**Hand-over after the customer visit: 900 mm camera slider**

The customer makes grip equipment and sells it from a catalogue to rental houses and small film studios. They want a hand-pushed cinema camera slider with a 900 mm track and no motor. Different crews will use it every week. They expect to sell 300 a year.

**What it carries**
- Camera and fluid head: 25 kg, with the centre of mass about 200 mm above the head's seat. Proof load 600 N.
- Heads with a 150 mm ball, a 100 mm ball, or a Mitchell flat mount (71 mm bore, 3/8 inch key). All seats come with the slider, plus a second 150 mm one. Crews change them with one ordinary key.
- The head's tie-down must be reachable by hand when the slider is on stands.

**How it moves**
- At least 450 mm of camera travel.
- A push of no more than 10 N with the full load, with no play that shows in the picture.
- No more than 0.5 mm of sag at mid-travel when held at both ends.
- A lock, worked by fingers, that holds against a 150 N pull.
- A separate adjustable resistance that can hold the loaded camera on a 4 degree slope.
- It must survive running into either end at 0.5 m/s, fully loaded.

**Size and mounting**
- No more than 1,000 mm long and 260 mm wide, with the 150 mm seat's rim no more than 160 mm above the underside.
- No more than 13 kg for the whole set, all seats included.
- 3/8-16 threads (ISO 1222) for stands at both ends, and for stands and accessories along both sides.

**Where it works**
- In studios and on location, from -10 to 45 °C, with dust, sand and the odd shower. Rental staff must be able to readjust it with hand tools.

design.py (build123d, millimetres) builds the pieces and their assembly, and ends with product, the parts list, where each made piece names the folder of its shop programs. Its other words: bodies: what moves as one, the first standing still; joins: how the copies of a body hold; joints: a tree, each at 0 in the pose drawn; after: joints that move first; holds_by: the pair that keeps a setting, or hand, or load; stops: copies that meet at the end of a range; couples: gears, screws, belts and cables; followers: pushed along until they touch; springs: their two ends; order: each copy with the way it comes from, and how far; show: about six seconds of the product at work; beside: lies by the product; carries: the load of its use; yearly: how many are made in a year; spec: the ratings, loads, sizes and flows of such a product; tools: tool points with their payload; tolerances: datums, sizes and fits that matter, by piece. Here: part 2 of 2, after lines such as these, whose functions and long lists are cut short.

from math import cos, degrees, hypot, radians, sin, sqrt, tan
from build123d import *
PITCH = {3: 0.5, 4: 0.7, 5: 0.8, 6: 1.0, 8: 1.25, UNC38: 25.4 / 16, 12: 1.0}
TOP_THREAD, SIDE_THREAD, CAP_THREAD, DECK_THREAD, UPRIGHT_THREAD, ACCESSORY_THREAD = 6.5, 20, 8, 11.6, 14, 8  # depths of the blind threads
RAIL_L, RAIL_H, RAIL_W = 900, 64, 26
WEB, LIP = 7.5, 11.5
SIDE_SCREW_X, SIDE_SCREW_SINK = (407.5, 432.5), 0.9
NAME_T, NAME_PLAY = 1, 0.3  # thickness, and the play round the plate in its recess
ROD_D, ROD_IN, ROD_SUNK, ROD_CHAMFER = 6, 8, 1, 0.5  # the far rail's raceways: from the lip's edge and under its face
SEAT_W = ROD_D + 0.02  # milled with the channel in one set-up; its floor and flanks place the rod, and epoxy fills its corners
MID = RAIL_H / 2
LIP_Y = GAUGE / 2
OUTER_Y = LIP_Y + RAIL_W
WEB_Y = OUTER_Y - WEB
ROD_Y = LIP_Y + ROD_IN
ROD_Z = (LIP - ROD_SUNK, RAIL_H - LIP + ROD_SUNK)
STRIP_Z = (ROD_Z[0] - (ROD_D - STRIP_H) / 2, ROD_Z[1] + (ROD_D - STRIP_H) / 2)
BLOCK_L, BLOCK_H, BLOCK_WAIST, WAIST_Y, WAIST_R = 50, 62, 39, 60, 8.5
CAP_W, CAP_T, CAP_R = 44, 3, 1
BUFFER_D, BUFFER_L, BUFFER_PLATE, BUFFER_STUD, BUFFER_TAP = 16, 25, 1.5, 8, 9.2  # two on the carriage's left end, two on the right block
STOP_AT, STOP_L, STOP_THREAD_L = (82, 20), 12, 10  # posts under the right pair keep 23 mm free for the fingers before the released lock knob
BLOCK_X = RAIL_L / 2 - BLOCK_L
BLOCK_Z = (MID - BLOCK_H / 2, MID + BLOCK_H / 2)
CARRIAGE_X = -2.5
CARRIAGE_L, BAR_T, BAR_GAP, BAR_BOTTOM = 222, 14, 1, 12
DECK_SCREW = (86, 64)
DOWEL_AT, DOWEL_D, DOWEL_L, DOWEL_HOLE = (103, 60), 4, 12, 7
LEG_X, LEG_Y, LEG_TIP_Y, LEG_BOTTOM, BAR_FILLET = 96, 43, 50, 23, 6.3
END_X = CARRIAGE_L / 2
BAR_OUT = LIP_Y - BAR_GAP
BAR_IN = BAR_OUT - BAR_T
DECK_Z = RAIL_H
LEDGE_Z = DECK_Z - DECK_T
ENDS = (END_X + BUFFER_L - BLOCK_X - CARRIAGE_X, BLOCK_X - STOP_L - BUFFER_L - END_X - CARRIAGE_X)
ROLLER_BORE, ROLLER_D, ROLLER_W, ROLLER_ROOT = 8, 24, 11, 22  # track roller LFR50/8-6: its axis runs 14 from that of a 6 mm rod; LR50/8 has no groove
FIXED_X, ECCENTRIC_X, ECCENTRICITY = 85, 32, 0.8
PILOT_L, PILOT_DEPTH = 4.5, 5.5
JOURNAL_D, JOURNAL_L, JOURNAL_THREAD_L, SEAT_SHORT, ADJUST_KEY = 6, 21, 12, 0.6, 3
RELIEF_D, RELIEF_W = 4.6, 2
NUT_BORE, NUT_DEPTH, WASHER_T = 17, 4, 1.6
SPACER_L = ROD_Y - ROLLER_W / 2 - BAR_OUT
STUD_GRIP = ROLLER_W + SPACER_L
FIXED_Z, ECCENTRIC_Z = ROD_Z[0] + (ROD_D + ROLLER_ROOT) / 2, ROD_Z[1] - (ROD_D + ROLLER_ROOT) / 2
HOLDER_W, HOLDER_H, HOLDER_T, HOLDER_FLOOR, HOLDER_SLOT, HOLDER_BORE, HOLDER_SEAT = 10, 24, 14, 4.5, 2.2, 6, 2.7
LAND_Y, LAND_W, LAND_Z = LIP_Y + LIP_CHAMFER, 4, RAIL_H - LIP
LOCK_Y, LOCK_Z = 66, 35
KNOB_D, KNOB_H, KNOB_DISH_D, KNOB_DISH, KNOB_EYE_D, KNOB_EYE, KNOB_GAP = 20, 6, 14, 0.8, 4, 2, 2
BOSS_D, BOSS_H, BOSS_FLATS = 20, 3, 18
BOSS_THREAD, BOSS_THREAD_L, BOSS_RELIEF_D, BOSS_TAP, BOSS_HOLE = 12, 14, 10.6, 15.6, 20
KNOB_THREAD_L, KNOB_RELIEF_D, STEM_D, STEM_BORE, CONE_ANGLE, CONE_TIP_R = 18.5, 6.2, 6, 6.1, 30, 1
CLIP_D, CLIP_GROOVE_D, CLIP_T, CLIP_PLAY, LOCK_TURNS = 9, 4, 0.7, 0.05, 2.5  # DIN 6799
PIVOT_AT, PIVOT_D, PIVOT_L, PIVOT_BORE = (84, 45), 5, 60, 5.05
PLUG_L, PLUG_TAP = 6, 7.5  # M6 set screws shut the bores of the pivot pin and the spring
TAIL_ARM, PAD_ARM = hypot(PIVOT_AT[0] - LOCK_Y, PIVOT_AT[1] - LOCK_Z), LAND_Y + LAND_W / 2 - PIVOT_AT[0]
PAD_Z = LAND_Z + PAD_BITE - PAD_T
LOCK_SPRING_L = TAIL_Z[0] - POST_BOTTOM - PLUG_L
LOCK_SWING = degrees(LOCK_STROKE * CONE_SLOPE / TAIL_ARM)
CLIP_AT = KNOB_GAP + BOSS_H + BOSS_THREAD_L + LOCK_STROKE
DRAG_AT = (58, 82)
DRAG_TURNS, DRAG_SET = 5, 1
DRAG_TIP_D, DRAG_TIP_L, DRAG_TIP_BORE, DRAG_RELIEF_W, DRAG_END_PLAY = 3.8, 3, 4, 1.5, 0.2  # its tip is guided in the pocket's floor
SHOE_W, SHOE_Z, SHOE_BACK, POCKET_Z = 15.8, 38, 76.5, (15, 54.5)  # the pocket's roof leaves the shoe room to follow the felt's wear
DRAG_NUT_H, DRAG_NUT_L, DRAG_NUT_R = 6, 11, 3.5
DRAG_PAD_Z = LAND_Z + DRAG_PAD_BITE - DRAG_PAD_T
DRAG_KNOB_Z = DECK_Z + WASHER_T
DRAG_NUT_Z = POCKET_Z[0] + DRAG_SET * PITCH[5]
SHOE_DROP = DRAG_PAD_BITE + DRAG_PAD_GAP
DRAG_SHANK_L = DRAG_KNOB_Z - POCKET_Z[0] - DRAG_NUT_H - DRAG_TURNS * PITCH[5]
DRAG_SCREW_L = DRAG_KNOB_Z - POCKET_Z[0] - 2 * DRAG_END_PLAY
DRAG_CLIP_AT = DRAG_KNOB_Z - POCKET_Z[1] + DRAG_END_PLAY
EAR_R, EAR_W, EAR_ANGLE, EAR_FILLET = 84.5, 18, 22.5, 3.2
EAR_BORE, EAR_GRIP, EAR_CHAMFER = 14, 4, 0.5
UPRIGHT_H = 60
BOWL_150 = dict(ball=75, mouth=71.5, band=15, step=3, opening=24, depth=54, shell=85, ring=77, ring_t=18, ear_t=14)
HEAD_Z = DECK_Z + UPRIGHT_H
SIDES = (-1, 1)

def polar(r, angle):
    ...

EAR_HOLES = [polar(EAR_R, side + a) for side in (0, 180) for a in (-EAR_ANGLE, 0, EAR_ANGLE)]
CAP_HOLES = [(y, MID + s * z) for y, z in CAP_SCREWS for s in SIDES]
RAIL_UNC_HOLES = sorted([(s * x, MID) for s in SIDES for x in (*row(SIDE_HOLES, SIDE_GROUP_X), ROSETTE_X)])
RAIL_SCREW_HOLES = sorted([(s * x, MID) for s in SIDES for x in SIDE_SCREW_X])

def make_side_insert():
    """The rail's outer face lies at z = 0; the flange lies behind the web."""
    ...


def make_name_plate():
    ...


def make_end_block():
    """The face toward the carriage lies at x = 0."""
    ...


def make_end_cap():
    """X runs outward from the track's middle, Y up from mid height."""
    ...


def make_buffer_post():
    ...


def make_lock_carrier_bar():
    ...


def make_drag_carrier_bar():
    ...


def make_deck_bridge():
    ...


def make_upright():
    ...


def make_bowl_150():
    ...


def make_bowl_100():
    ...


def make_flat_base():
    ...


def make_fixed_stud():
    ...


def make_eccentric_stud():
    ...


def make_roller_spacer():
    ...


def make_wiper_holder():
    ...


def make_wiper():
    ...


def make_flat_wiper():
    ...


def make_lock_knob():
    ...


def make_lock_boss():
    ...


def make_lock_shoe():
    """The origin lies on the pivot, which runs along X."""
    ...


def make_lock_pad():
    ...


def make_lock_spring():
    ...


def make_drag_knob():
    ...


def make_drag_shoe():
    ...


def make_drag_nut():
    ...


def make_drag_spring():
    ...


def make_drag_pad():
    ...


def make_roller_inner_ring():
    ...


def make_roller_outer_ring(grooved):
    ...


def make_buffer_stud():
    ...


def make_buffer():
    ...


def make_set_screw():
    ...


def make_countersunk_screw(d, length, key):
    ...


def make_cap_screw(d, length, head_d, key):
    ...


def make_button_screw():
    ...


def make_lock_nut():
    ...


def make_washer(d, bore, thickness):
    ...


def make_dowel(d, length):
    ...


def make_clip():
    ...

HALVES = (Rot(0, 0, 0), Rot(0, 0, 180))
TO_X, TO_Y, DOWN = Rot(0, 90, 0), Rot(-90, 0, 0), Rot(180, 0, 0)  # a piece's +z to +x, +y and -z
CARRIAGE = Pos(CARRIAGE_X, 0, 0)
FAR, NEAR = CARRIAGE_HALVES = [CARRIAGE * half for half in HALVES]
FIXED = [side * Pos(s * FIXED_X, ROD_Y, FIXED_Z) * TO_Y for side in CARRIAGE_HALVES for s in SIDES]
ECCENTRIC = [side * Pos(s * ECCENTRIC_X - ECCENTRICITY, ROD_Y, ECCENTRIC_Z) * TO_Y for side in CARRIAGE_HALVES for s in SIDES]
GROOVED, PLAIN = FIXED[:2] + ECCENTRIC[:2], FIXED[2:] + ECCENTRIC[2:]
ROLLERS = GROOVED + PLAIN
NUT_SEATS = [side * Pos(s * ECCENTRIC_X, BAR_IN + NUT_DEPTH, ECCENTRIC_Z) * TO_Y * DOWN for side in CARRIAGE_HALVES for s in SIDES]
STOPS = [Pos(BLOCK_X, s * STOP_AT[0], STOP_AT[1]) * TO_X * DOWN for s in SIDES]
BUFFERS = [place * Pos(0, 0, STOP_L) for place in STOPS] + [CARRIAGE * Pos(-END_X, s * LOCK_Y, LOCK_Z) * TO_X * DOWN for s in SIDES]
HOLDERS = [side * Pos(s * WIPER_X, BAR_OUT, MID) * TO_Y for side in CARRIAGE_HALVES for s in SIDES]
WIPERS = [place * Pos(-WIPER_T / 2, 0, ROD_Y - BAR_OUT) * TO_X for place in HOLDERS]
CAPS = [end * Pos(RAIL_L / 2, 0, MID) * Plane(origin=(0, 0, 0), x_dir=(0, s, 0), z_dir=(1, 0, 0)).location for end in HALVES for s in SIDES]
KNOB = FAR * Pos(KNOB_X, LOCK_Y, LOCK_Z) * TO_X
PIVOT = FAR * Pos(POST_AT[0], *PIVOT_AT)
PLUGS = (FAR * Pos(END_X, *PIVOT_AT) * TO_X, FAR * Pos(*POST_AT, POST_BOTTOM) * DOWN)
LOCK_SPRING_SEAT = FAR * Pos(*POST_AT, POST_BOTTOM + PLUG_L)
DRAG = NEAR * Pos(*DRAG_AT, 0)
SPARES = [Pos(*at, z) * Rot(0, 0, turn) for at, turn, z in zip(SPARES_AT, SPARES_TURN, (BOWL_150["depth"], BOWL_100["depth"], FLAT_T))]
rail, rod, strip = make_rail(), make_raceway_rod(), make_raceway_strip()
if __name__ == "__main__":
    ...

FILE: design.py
    name_plate, block, cap, insert = make_name_plate(), make_end_block(), make_end_cap(), make_side_insert()
    post, buffer_stud, buffer = make_buffer_post(), make_buffer_stud(), make_buffer()
    bridge, upright, bowl_150 = make_deck_bridge(), make_upright(), make_bowl_150()
    fixed_stud, eccentric_stud, spacer = make_fixed_stud(), make_eccentric_stud(), make_roller_spacer()
    inner_ring, grooved_ring, plain_ring = make_roller_inner_ring(), make_roller_outer_ring(True), make_roller_outer_ring(False)
    holder, wiper, flat_wiper = make_wiper_holder(), make_wiper(), make_flat_wiper()
    m8_sunk, m6_sunk, m3_sunk = make_countersunk_screw(8, 25, 5), make_countersunk_screw(6, 20, 4), make_countersunk_screw(3, 10, 2)
    m8_cap, m3_button = make_cap_screw(8, 16, 13, 6), make_button_screw()
    nut, washer, plug = make_lock_nut(), make_washer(12, 6.4, WASHER_T), make_set_screw()
    dowel, clip = make_dowel(DOWEL_D, DOWEL_L), make_clip()
    assembly = Compound(children=[
        *[half * Pos(0, OUTER_Y, 0) * Rot(0, 0, 180) * rail for half in HALVES],  # Rail
        *[Pos(0, ROD_Y, z) * TO_X * rod for z in ROD_Z],  # Raceway rod
        *[Pos(0, -ROD_Y, z) * strip for z in STRIP_Z],  # Raceway strip
        *[half * Pos(0, OUTER_Y - NAME_T, MID) * TO_Y * name_plate for half in HALVES],  # Name plate
        *[half * Pos(x, OUTER_Y, z) * TO_Y * insert for half in HALVES for x, z in RAIL_UNC_HOLES],  # Side insert
        *[half * Pos(BLOCK_X, 0, 0) * block for half in HALVES],  # End block
        *[place * post for place in STOPS],  # Buffer post
        *[place * buffer_stud for place in BUFFERS],  # Buffer stud
        *[place * Pos(0, 0, BUFFER_PLATE) * buffer for place in BUFFERS],  # Buffer
        *[half * Pos(x, OUTER_Y - SIDE_SCREW_SINK, z) * TO_Y * m8_sunk for half in HALVES for x, z in RAIL_SCREW_HOLES],  # Side screw
        *[place * cap for place in CAPS],  # End cap
        *[place * Pos(y, z - MID, CAP_T) * m3_sunk for place in CAPS for y, z in CAP_HOLES],  # End cap screw
        FAR * make_lock_carrier_bar(),  # Lock carrier bar-1
        NEAR * make_drag_carrier_bar(),  # Drag carrier bar-1
        *[end * Pos(0, 0, LEDGE_Z) * bridge for end in CARRIAGE_HALVES],  # Deck bridge
        *[side * Pos(s * DOWEL_AT[0], DOWEL_AT[1], LEDGE_Z - DOWEL_L / 2) * dowel for side in CARRIAGE_HALVES for s in SIDES],  # Dowel
        *[side * Pos(s * DECK_SCREW[0], DECK_SCREW[1], DECK_Z) * m6_sunk for side in CARRIAGE_HALVES for s in SIDES],  # Deck screw
        *[end * Pos(0, 0, DECK_Z) * upright for end in CARRIAGE_HALVES],  # Upright
        *[CARRIAGE * Pos(x, y, LEDGE_Z) * DOWN * m6_sunk for x, y in EAR_HOLES],  # Upright screw
        CARRIAGE * Pos(0, 0, HEAD_Z + BOWL_150["ear_t"]) * bowl_150,  # Bowl 150-1
        *[CARRIAGE * Pos(x, y, HEAD_Z + EAR_GRIP) * m8_cap for x, y in EAR_HOLES],  # Plate screw
        *[place * inner_ring for place in GROOVED],  # Roller inner ring
        *[place * grooved_ring for place in GROOVED],  # Roller outer ring
        *[place * inner_ring for place in PLAIN],  # Plain roller inner ring
        *[place * plain_ring for place in PLAIN],  # Plain roller outer ring
        *[place * Pos(0, 0, -ROLLER_W / 2 - SPACER_L) * spacer for place in ROLLERS],  # Roller spacer
        *[place * Pos(0, 0, ROLLER_W / 2) * fixed_stud for place in FIXED],  # Fixed stud
        *[place * Pos(0, 0, ROLLER_W / 2) * eccentric_stud for place in ECCENTRIC],  # Eccentric stud
        *[place * washer for place in NUT_SEATS],  # Stud washer
        *[place * Pos(0, 0, WASHER_T) * nut for place in NUT_SEATS],  # Stud lock nut
        *[place * holder for place in HOLDERS],  # Wiper holder
        *[place * Pos(0, 0, HOLDER_SEAT) * m3_button for place in HOLDERS],  # Wiper screw
        *[place * wiper for place in WIPERS[:2]],  # Wiper
        *[place * flat_wiper for place in WIPERS[2:]],  # Flat wiper
        KNOB * make_lock_knob(),  # Lock knob-1
        KNOB * Pos(0, 0, -KNOB_GAP - BOSS_H) * make_lock_boss(),  # Lock boss-1
        KNOB * Pos(0, 0, -CLIP_AT - CLIP_T) * clip,  # Lock clip-1
        PIVOT * make_lock_shoe(),  # Lock shoe-1
        PIVOT * Pos(0, PAD_ARM, PAD_Z - PIVOT_AT[1]) * make_lock_pad(),  # Lock pad-1
        PLUGS[0] * Pos(0, 0, -PLUG_L - PIVOT_L) * make_dowel(PIVOT_D, PIVOT_L),  # Lock pivot pin-1
        LOCK_SPRING_SEAT * make_lock_spring(),  # Lock spring-1
        *[place * plug for place in PLUGS],  # Lock set screw
        DRAG * Pos(0, 0, DRAG_KNOB_Z) * make_drag_knob(),  # Drag knob-1
        DRAG * Pos(0, 0, DECK_Z) * washer,  # Drag washer-1
        DRAG * Pos(0, 0, DRAG_KNOB_Z - DRAG_CLIP_AT - CLIP_T) * Rot(0, 0, -90) * clip,  # Drag clip-1
        DRAG * Pos(0, 0, DRAG_NUT_Z) * make_drag_nut(),  # Drag nut-1
        DRAG * Pos(0, 0, DRAG_NUT_Z + DRAG_NUT_H) * make_drag_spring(),  # Drag spring-1
        DRAG * Pos(0, 0, SHOE_Z) * make_drag_shoe(),  # Drag shoe-1
        DRAG * Pos(0, LAND_Y + LAND_W / 2 - DRAG_AT[1], DRAG_PAD_Z) * make_drag_pad(),  # Drag pad-1
        SPARES[0] * bowl_150,  # Bowl 150-2
        SPARES[1] * make_bowl_100(),  # Bowl 100-1
        SPARES[2] * make_flat_base(),  # Flat base-1
    ])


def copies(name, *numbers):
    return [f"{name}-{n}" for n in numbers]


def span(name, count):
    return copies(name, *range(1, count + 1))


def made(folder, material, finish, **more):
    return {"folder": folder, "material": material, "finish": finish, **more}


def thread(d, start, end, male=False):
    return {"male": male, "d": d, "pitch": PITCH[d], "from": list(start), "to": list(end)}


def put(names, way=None, travel=None):
    return {"put": names if isinstance(names, list) else [names], **({"from": way, "travel": travel} if way else {})}


def spot(place, z=0):
    return [round(v, 3) for v in (place * Pos(0, 0, z)).position]


def running_gear(first, roller, buffer, out):
    """The steps that put the rollers, wipers, buffer and dowels on one carrier bar; out points to its rail."""
    pair, inward = (first, first + 1), [-v for v in out]
    return [put(copies("Roller spacer", *range(2 * first - 1, 2 * first + 3)), out, 20),
            *[put([f"{roller} inner ring-{n}", f"{roller} outer ring-{n}"], out, 20) for n in range(1, 5)],
            put(copies("Fixed stud", *pair), out, 45), put(copies("Eccentric stud", *pair), out, 45),
            put(copies("Stud washer", *pair), inward, 40), put(copies("Stud lock nut", *pair), inward, 40),
            put(copies("Wiper holder", *pair), out, 20), put(copies("Wiper screw", *pair), out, 30), put(FELTS[first - 1:first + 1], out, 20),
            fit_buffer(buffer), put(copies("Dowel", *pair), UP, 25)]


def fit_buffer(n):
    return put([f"Buffer stud-{n}", f"Buffer-{n}"], LEFT, 15)


def lay_races(pair, out):
    """Each raceway goes in through the channel's mouth and is laid in its seat."""
    return [{"put": [race], "path": [[0, 0, rise], [-RAIL_W * v for v in out]]} for race, rise in zip(pair, (ROD_D, -ROD_D))]


RIGHT, LEFT, BACK, FRONT, UP, UNDER = [1, 0, 0], [-1, 0, 0], [0, 1, 0], [0, -1, 0], [0, 0, 1], [0, 0, -1]
ALLOY, DARK = "aluminium 7075-T6", "#5a5a5d anodised aluminium"
TRACK_ROLLER = "track roller bearing LFR50/8-6-2Z, 8x24x11 for 6 mm shaft, double row, shielded, 60 HRC, static 2.2 kN"
PLAIN_ROLLER = "track roller bearing LR50/8-2Z, 8x24x11 with a plain tread, double row, shielded, 60 HRC, static 2.3 kN"
BUFFER = "rubber buffer 16x25 with M5x8 stud, 45 Shore A, 17 N/mm"
TREADS = [*span("Roller outer ring", 4), *span("Plain roller outer ring", 4)]
INSERTS = span("Side insert", 20)  # ten in each rail
RACES, FELTS = [*span("Raceway rod", 2), *span("Raceway strip", 2)], [*span("Wiper", 2), *span("Flat wiper", 2)]
FIXED_THREADS = [thread(6, (s * FIXED_X, BAR_OUT - PILOT_DEPTH, FIXED_Z), (s * FIXED_X, BAR_IN, FIXED_Z)) for s in SIDES]
BAR_TOLERANCES = {"datums": [[LEG_X, DECK_SCREW[1], LEDGE_Z], [0, BAR_OUT, MID], [*DOWEL_AT, LEDGE_Z - DOWEL_HOLE / 2]],  # the bridges' ledge, the rollers' face and a dowel hole
                  "features": [{"at": [s * FIXED_X, BAR_OUT - PILOT_DEPTH / 2, FIXED_Z], "d": ROLLER_BORE, "size": "H7", "position": 0.05} for s in SIDES]}
LOCK_LOOSE, DRAG_LOOSE, DRAG_TIGHT = -360 * LOCK_TURNS, 360 * DRAG_SET, 360 * (DRAG_SET - DRAG_TURNS)
NUT_RANGE = [-turn * PITCH[5] / 360 for turn in (DRAG_LOOSE, DRAG_TIGHT)]

product = {
    "name": "Hand-pushed cinema camera 900 mm",
    "yearly": 300,
    "pieces": {
        "Rail": made("rail", ALLOY, "#d2d3d5 anodised aluminium"),
        "Raceway rod": made("raceway_rod", "hardened shaft steel", "chrome"),  # shafting as sold: 60 HRC, ground and hard chromed
        "Raceway strip": made("raceway_strip", "stainless steel 420", "stainless steel"),
        "Name plate": made("name_plate", "aluminium 5052-H32", "#a9a9ab anodised aluminium"),
        "Side insert": made("side_insert", "stainless steel 420", "stainless steel"),  # from bar quenched and tempered to yield above 600 MPa
        "End block": made("end_block", ALLOY, DARK, threads=[thread(6, (0, s * STOP_AT[0], STOP_AT[1]), (DECK_THREAD, s * STOP_AT[0], STOP_AT[1])) for s in SIDES]),
        "End cap": made("end_cap", ALLOY, DARK),
        "Buffer post": made("buffer_post", ALLOY, DARK, threads=[thread(6, (0, 0, -RELIEF_W), (0, 0, -STOP_THREAD_L), True)]),  # set with thread lock
        "Lock carrier bar": made("lock_carrier_bar", ALLOY, DARK, threads=[thread(BOSS_THREAD, (END_X, LOCK_Y, LOCK_Z), (END_X - BOSS_TAP, LOCK_Y, LOCK_Z)), *FIXED_THREADS]),
        "Drag carrier bar": made("drag_carrier_bar", ALLOY, DARK, threads=FIXED_THREADS),
        "Deck bridge": made("deck_bridge", ALLOY, DARK),
        "Upright": made("upright", ALLOY, DARK),
        "Bowl 150": made("bowl_150", ALLOY, DARK),
        "Bowl 100": made("bowl_100", ALLOY, DARK),
        "Flat base": made("flat_base", ALLOY, DARK),
        "Fixed stud": made("fixed_stud", "alloy steel 42CrMo4", "blackened steel",  # both studs from quenched and tempered bar; this one is set with thread lock
                           threads=[thread(6, (0, 0, -STUD_GRIP - PILOT_L - RELIEF_W), (0, 0, -STUD_GRIP - BAR_T), True)]),
        "Eccentric stud": made("eccentric_stud", "alloy steel 42CrMo4", "blackened steel",
                               threads=[thread(6, *[(ECCENTRICITY, 0, SEAT_SHORT - STUD_GRIP - JOURNAL_L + z) for z in (JOURNAL_THREAD_L, 0)], True)]),
        "Roller spacer": made("roller_spacer", "stainless steel 303", "stainless steel"),
        "Wiper holder": made("wiper_holder", "acetal (POM)", "black plastic"),
        "Wiper": made("wiper", "felt", "dark grey felt"),
        "Flat wiper": made("flat_wiper", "felt", "dark grey felt"),
        "Lock knob": made("lock_knob", "stainless steel 303", "stainless steel", threads=[thread(8, (0, 0, -RELIEF_W), (0, 0, -KNOB_THREAD_L), True)]),
        "Lock boss": made("lock_boss", "free-cutting steel 11SMnPb30", "#4c4c4f steel",  # set in the bar with thread lock
                          threads=[thread(8, (0, 0, BOSS_H), (0, 0, -BOSS_THREAD_L)), thread(BOSS_THREAD, (0, 0, -RELIEF_W), (0, 0, -BOSS_THREAD_L), True)]),
        "Lock shoe": made("lock_shoe", "brass C360", "brass"),
        "Lock pad": made("lock_pad", "rubber NBR", "black rubber"),
        "Lock spring": made("lock_spring", "stainless steel 304", "stainless steel"),
        "Drag knob": made("drag_knob", "free-cutting steel 11SMnPb30", "#808082 steel",
                          threads=[thread(5, (0, 0, -DRAG_SHANK_L - DRAG_RELIEF_W), (0, 0, -DRAG_SCREW_L), True)]),
        "Drag nut": made("drag_nut", "brass C360", "brass", threads=[thread(5, (0, 0, DRAG_NUT_H), (0, 0, 0))]),
        "Drag spring": made("drag_spring", "stainless steel 304", "stainless steel"),
        "Drag shoe": made("drag_shoe", "brass C360", "brass"),
        "Drag pad": made("drag_pad", "felt", "dark grey felt"),
        "Roller inner ring": {"bought": TRACK_ROLLER, "material": "bearing steel 100Cr6", "finish": "steel", "grams": 5},
        "Roller outer ring": {"bought": TRACK_ROLLER, "material": "bearing steel 100Cr6", "finish": "steel", "grams": 18},
        "Plain roller inner ring": {"bought": PLAIN_ROLLER, "material": "bearing steel 100Cr6", "finish": "steel", "grams": 5},
        "Plain roller outer ring": {"bought": PLAIN_ROLLER, "material": "bearing steel 100Cr6", "finish": "steel", "grams": 20},
        "Buffer": {"bought": BUFFER, "material": "rubber NR", "finish": "black rubber", "grams": 5},
        "Buffer stud": {"bought": BUFFER, "material": "mild steel S235", "finish": "blackened steel", "grams": 4, "threads": [thread(5, (0, 0, 0), (0, 0, -BUFFER_STUD), True)]},
        # All screws but the plate screws, which the user undoes, are set with medium thread lock.
        "Side screw": {"bought": "ISO10642 M8x25", "finish": "stainless steel"},
        "End cap screw": {"bought": "ISO10642 M3x10", "finish": "stainless steel"},
        "Wiper screw": {"bought": "ISO7380 M3x10", "finish": "stainless steel"},
        "Deck screw": {"bought": "ISO10642 M6x20", "finish": "stainless steel"},
        "Upright screw": {"bought": "ISO10642 M6x20", "finish": "stainless steel"},
        "Plate screw": {"bought": "ISO4762 M8x16", "finish": "#77777a steel"},
        "Stud washer": {"bought": "ISO7089 M6", "finish": "blackened steel"},
        "Stud lock nut": {"bought": "ISO7040 M6", "finish": "blackened steel"},
        "Drag washer": {"bought": "NYLON M6", "finish": "black plastic"},
        "Dowel": {"bought": "ISO2338 4x12"},
        "Lock pivot pin": {"bought": "ISO2338 5x60"},  # the h8 grade, a slip fit
        "Lock set screw": {"bought": "ISO4026 M6x6", "finish": "blackened steel"},
        "Lock clip": {"bought": "DIN6799 4"},
        "Drag clip": {"bought": "DIN6799 4"},
    },
    "bodies": {
        "frame": span("Rail", 2),
        "carriage": ["Lock carrier bar-1", "Drag carrier bar-1", "Bowl 150-1", "Lock boss-1", "Lock pivot pin-1", "Lock spring-1", "Drag spring-1", "Drag washer-1",
                     *span("Deck bridge", 2), *span("Upright", 2), *span("Lock set screw", 2), *span("Upright screw", 6), *span("Plate screw", 6),
                     *span("Roller spacer", 8), *copies("Buffer stud", 3, 4), *copies("Buffer", 3, 4),
                     *[c for name in ("Roller inner ring", "Plain roller inner ring", "Dowel", "Deck screw", "Fixed stud", "Eccentric stud", "Stud washer",
                                      "Stud lock nut", "Wiper holder", "Wiper screw") for c in span(name, 4)], *FELTS],
        **{f"roller {n}": [tread] for n, tread in enumerate(TREADS, 1)},
        "lock knob": ["Lock knob-1", "Lock clip-1"],
        "lock shoe": ["Lock shoe-1", "Lock pad-1"],
        "drag knob": ["Drag knob-1", "Drag clip-1"],
        "drag nut": ["Drag nut-1"],
        "drag shoe": ["Drag shoe-1", "Drag pad-1"],
    },
    "joins": [
        *[[race, f"Rail-{n // 2 + 1}", "glue"] for n, race in enumerate(RACES)],  # toughened epoxy; they are held on their seats' floors while it cures
        *[[f"Name plate-{n}", f"Rail-{n}", "glue"] for n in (1, 2)],
        *[[insert, f"Rail-{n // 10 + 1}", "glue"] for n, insert in enumerate(INSERTS)],  # toughened epoxy, round the shank and under the flange
        *[[felt, f"Wiper holder-{n}", "clamp"] for n, felt in enumerate(FELTS, 1)],  # no screw: the felt is pushed into a slot a quarter narrower
        ["Lock pad-1", "Lock shoe-1", "glue"],
        ["Drag pad-1", "Drag shoe-1", "glue"],
    ],
    "joints": [
        {"name": "slide", "type": "slide", "on": "frame", "moves": "carriage", "at": [CARRIAGE_X, 0, MID], "axis": RIGHT, "range": ENDS,
         "after": {"lock": LOCK_LOOSE, "drag": DRAG_LOOSE}, "holds_by": ["Lock pad-1", "Rail-1"]},
        *[{"name": f"roller {n}", "type": "hinge", "on": "carriage", "moves": f"roller {n}", "at": spot(place), "axis": BACK} for n, place in enumerate(ROLLERS, 1)],
        {"name": "lock", "type": "screw", "on": "carriage", "moves": "lock knob", "at": spot(KNOB), "axis": LEFT, "pitch": PITCH[8], "range": [LOCK_LOOSE, 0]},  # tight at 0, with thread left for the pad's wear
        {"name": "lock shoe", "type": "hinge", "on": "carriage", "moves": "lock shoe", "at": spot(PIVOT), "axis": RIGHT, "range": [-LOCK_SWING, 0]},
        {"name": "drag", "type": "hinge", "on": "carriage", "moves": "drag knob", "at": spot(DRAG, DECK_Z), "axis": UP, "range": [DRAG_TIGHT, DRAG_LOOSE],
         "holds_by": ["Drag knob-1", "Drag washer-1"]},
        {"name": "drag nut", "type": "slide", "on": "carriage", "moves": "drag nut", "at": spot(DRAG, DRAG_NUT_Z), "axis": UP, "range": NUT_RANGE},
        {"name": "drag shoe", "type": "slide", "on": "carriage", "moves": "drag shoe", "at": spot(DRAG, SHOE_Z), "axis": UP, "range": [-SHOE_DROP, 0]},
    ],
    "stops": [
        {"joint": "slide", "at": ENDS[1], "between": ["Lock carrier bar-1", "Buffer-2"]},
        {"joint": "slide", "at": ENDS[0], "between": ["Buffer-4", "End block-2"]},
        {"joint": "lock", "at": LOCK_LOOSE, "between": ["Lock clip-1", "Lock boss-1"]},
        {"joint": "lock shoe", "at": 0, "between": ["Lock pad-1", "Rail-1"]},
        {"joint": "drag nut", "at": NUT_RANGE[0], "between": ["Drag nut-1", "Drag carrier bar-1"]},
        {"joint": "drag nut", "at": NUT_RANGE[1], "between": ["Drag nut-1", "Drag knob-1"]},
        {"joint": "drag shoe", "at": 0, "between": ["Drag pad-1", "Rail-2"]},
    ],
    "couples": [
        *[{"follows": f"roller {n + 1}", "drive": "slide", "between": [tread, RACES[n // 2]], "friction": True} for n, tread in enumerate(TREADS)],
        {"follows": "drag nut", "drive": "drag", "ratio": -PITCH[5] / 360, "between": ["Drag nut-1", "Drag knob-1"]},
    ],
    "followers": [
        {"joint": "lock shoe", "between": ["Lock shoe-1", "Lock knob-1"], "toward": -1},
        {"joint": "drag shoe", "between": ["Drag shoe-1", "Drag nut-1"], "toward": 1},
    ],
    "springs": [
        {"copy": "Lock spring-1", "from": ["carriage", spot(LOCK_SPRING_SEAT)], "to": ["lock shoe", spot(LOCK_SPRING_SEAT, LOCK_SPRING_L)]},
        {"copy": "Drag spring-1", "from": ["drag nut", spot(DRAG, DRAG_NUT_Z + DRAG_NUT_H)], "to": ["drag shoe", spot(DRAG, SHOE_Z)]},
    ],
    "order": [
        {"group": "right end", "steps": [put("End block-1"), put(span("Buffer post", 2), LEFT, 15), fit_buffer(1), fit_buffer(2)]},
        {"group": "far rail", "steps": [put("Rail-1"), put(INSERTS[:10], FRONT, 30), *lay_races(RACES[:2], BACK), put("Name plate-1", BACK, 10)]},
        {"group": "near rail", "steps": [put("Rail-2"), put(INSERTS[10:], BACK, 30), *lay_races(RACES[2:], FRONT), put("Name plate-2", FRONT, 10)]},
        {"group": "lock screw", "steps": [put("Lock boss-1"), put("Lock knob-1", RIGHT, 65), put("Lock clip-1", UP, 15)]},
        {"group": "lever", "steps": [put("Lock shoe-1"), put("Lock pad-1", UP, 10)]},
        {"group": "shoe", "steps": [put("Drag shoe-1"), put("Drag pad-1", UP, 10)]},
        {"group": "lock side", "steps": [put("Lock carrier bar-1"), put("@lever", BACK, 35), put("Lock pivot pin-1", RIGHT, 70), put("Lock set screw-1", RIGHT, 10),
                                         put("Lock spring-1", UNDER, 20), put("Lock set screw-2", UNDER, 10), put("@lock screw", RIGHT, 65),
                                         *running_gear(1, "Roller", 4, BACK)]},
        {"group": "drag side", "steps": [put("Drag carrier bar-1"), *running_gear(3, "Plain roller", 3, FRONT)]},
        {"group": "right riser", "steps": [put("Deck bridge-1"), put("Upright-1", UP, 10), put(copies("Upright screw", 1, 2, 3), UNDER, 25)]},
        {"group": "left riser", "steps": [put("Deck bridge-2"), put("Upright-2", UP, 10), put(copies("Upright screw", 4, 5, 6), UNDER, 25)]},
        {"group": "carriage", "steps": [put("@right riser"), put("@lock side", UNDER, 30), put("@drag side", UNDER, 30), put("@left riser", UP, 30),
                                        put(span("Deck screw", 4), UP, 30), put("Drag nut-1", FRONT, 20), put("Drag spring-1", FRONT, 20), put("@shoe", FRONT, 20),
                                        put("Drag washer-1", UP, 10), put("Drag knob-1", UP, 60), put("Drag clip-1", FRONT, 20)]},
        put("End block-2"),
        put("@far rail", RIGHT, 60), put("Side screw-1", BACK, 30), put("Side screw-2", BACK, 30),
        put("@near rail", RIGHT, 60), put(copies("Side screw", 7, 8), FRONT, 30),
        put("@carriage", RIGHT, 620),  # it goes in with lock, drag and eccentrics slack, which are set afterwards
        put("@right end", RIGHT, 100), put(copies("Side screw", 3, 4), BACK, 30), put(copies("Side screw", 5, 6), FRONT, 30),
        put(copies("End cap", 1, 2), RIGHT, 10), put(span("End cap screw", 8), RIGHT, 15),
        put(copies("End cap", 3, 4), LEFT, 10), put(copies("End cap screw", *range(9, 17)), LEFT, 15),
        put("Bowl 150-1", UP, 60), put(span("Plate screw", 6), UP, 35),
        put(["Bowl 150-2", "Bowl 100-1", "Flat base-1"], UP, 60),
    ],
    "beside": ["Bowl 150-2", "Bowl 100-1", "Flat base-1"],
    "show": [
        {"move": {"lock": LOCK_LOOSE, "drag": DRAG_LOOSE}, "seconds": 0.8},
        {"move": {"slide": ENDS[0]}, "seconds": 1.2},
        {"move": {"slide": ENDS[1]}, "seconds": 2.4},
        {"move": {"slide": 0}, "seconds": 1.2},
        {"move": {"lock": 0, "drag": 0}, "seconds": 0.8},
    ],
    "tolerances": {
        "Rail": {"datums": [[0, RAIL_W - ROD_IN, ROD_Z[0] - ROD_D / 2], [0, WEB, MID]],  # the lower seat's floor, and the milled web
                 "features": [{"at": [0, RAIL_W - ROD_IN, ROD_Z[1] + ROD_D / 2], "place": 0.02},
                              *[{"at": [0, RAIL_W - ROD_IN - SEAT_W / 2, z], "place": 0.025} for z in ROD_Z]]},
        "Lock carrier bar": BAR_TOLERANCES,
        "Drag carrier bar": BAR_TOLERANCES,
        "End block": {"datums": [[BLOCK_L / 2, -WEB_Y, MID], [BLOCK_L, LIP_Y, MID], [BLOCK_L / 2, 0, BLOCK_Z[0]]],
                      "features": [{"at": [BLOCK_L / 2, WEB_Y, MID], "place": 0.04}]},  # sets the gauge at both ends; between them the plain rollers take up the rails' bow
        "Upright": {"features": [{"at": [*polar(EAR_R, EAR_ANGLE / 2), UPRIGHT_H], "place": 0.025}], "datums": [[*polar(EAR_R, EAR_ANGLE / 2), 0]]},
    },
    "tools": [{"on": "Bowl 150-1", "at": [CARRIAGE_X, 0, HEAD_Z + BOWL_150["ear_t"]], "payload_kg": 25}],
    "carries": [{"on": ["Bowl 150-1"], "newtons": 250}],
    "spec": {
        "grams": 10500,
        "celsius": [-10, 45],  # studio and location work
        "work": [{"drive": "lock", "by": "finger", "out": "lock shoe", "travel": round(LOCK_SWING, 1), "newtons": round(460 * PAD_ARM)}],
        "mates": [["Side insert-1", "3/8-16"], ["Side insert-11", "3/8-16"], ["End block-1", "3/8-16"], ["End block-2", "3/8-16"]],
        "loads": [{"on": "Bowl 150-1", "newtons": 600, "way": UNDER}, {"on": "Bowl 150-1", "newtons": 150, "way": RIGHT}],  # proof load, and the pull that the lock holds
    },
}
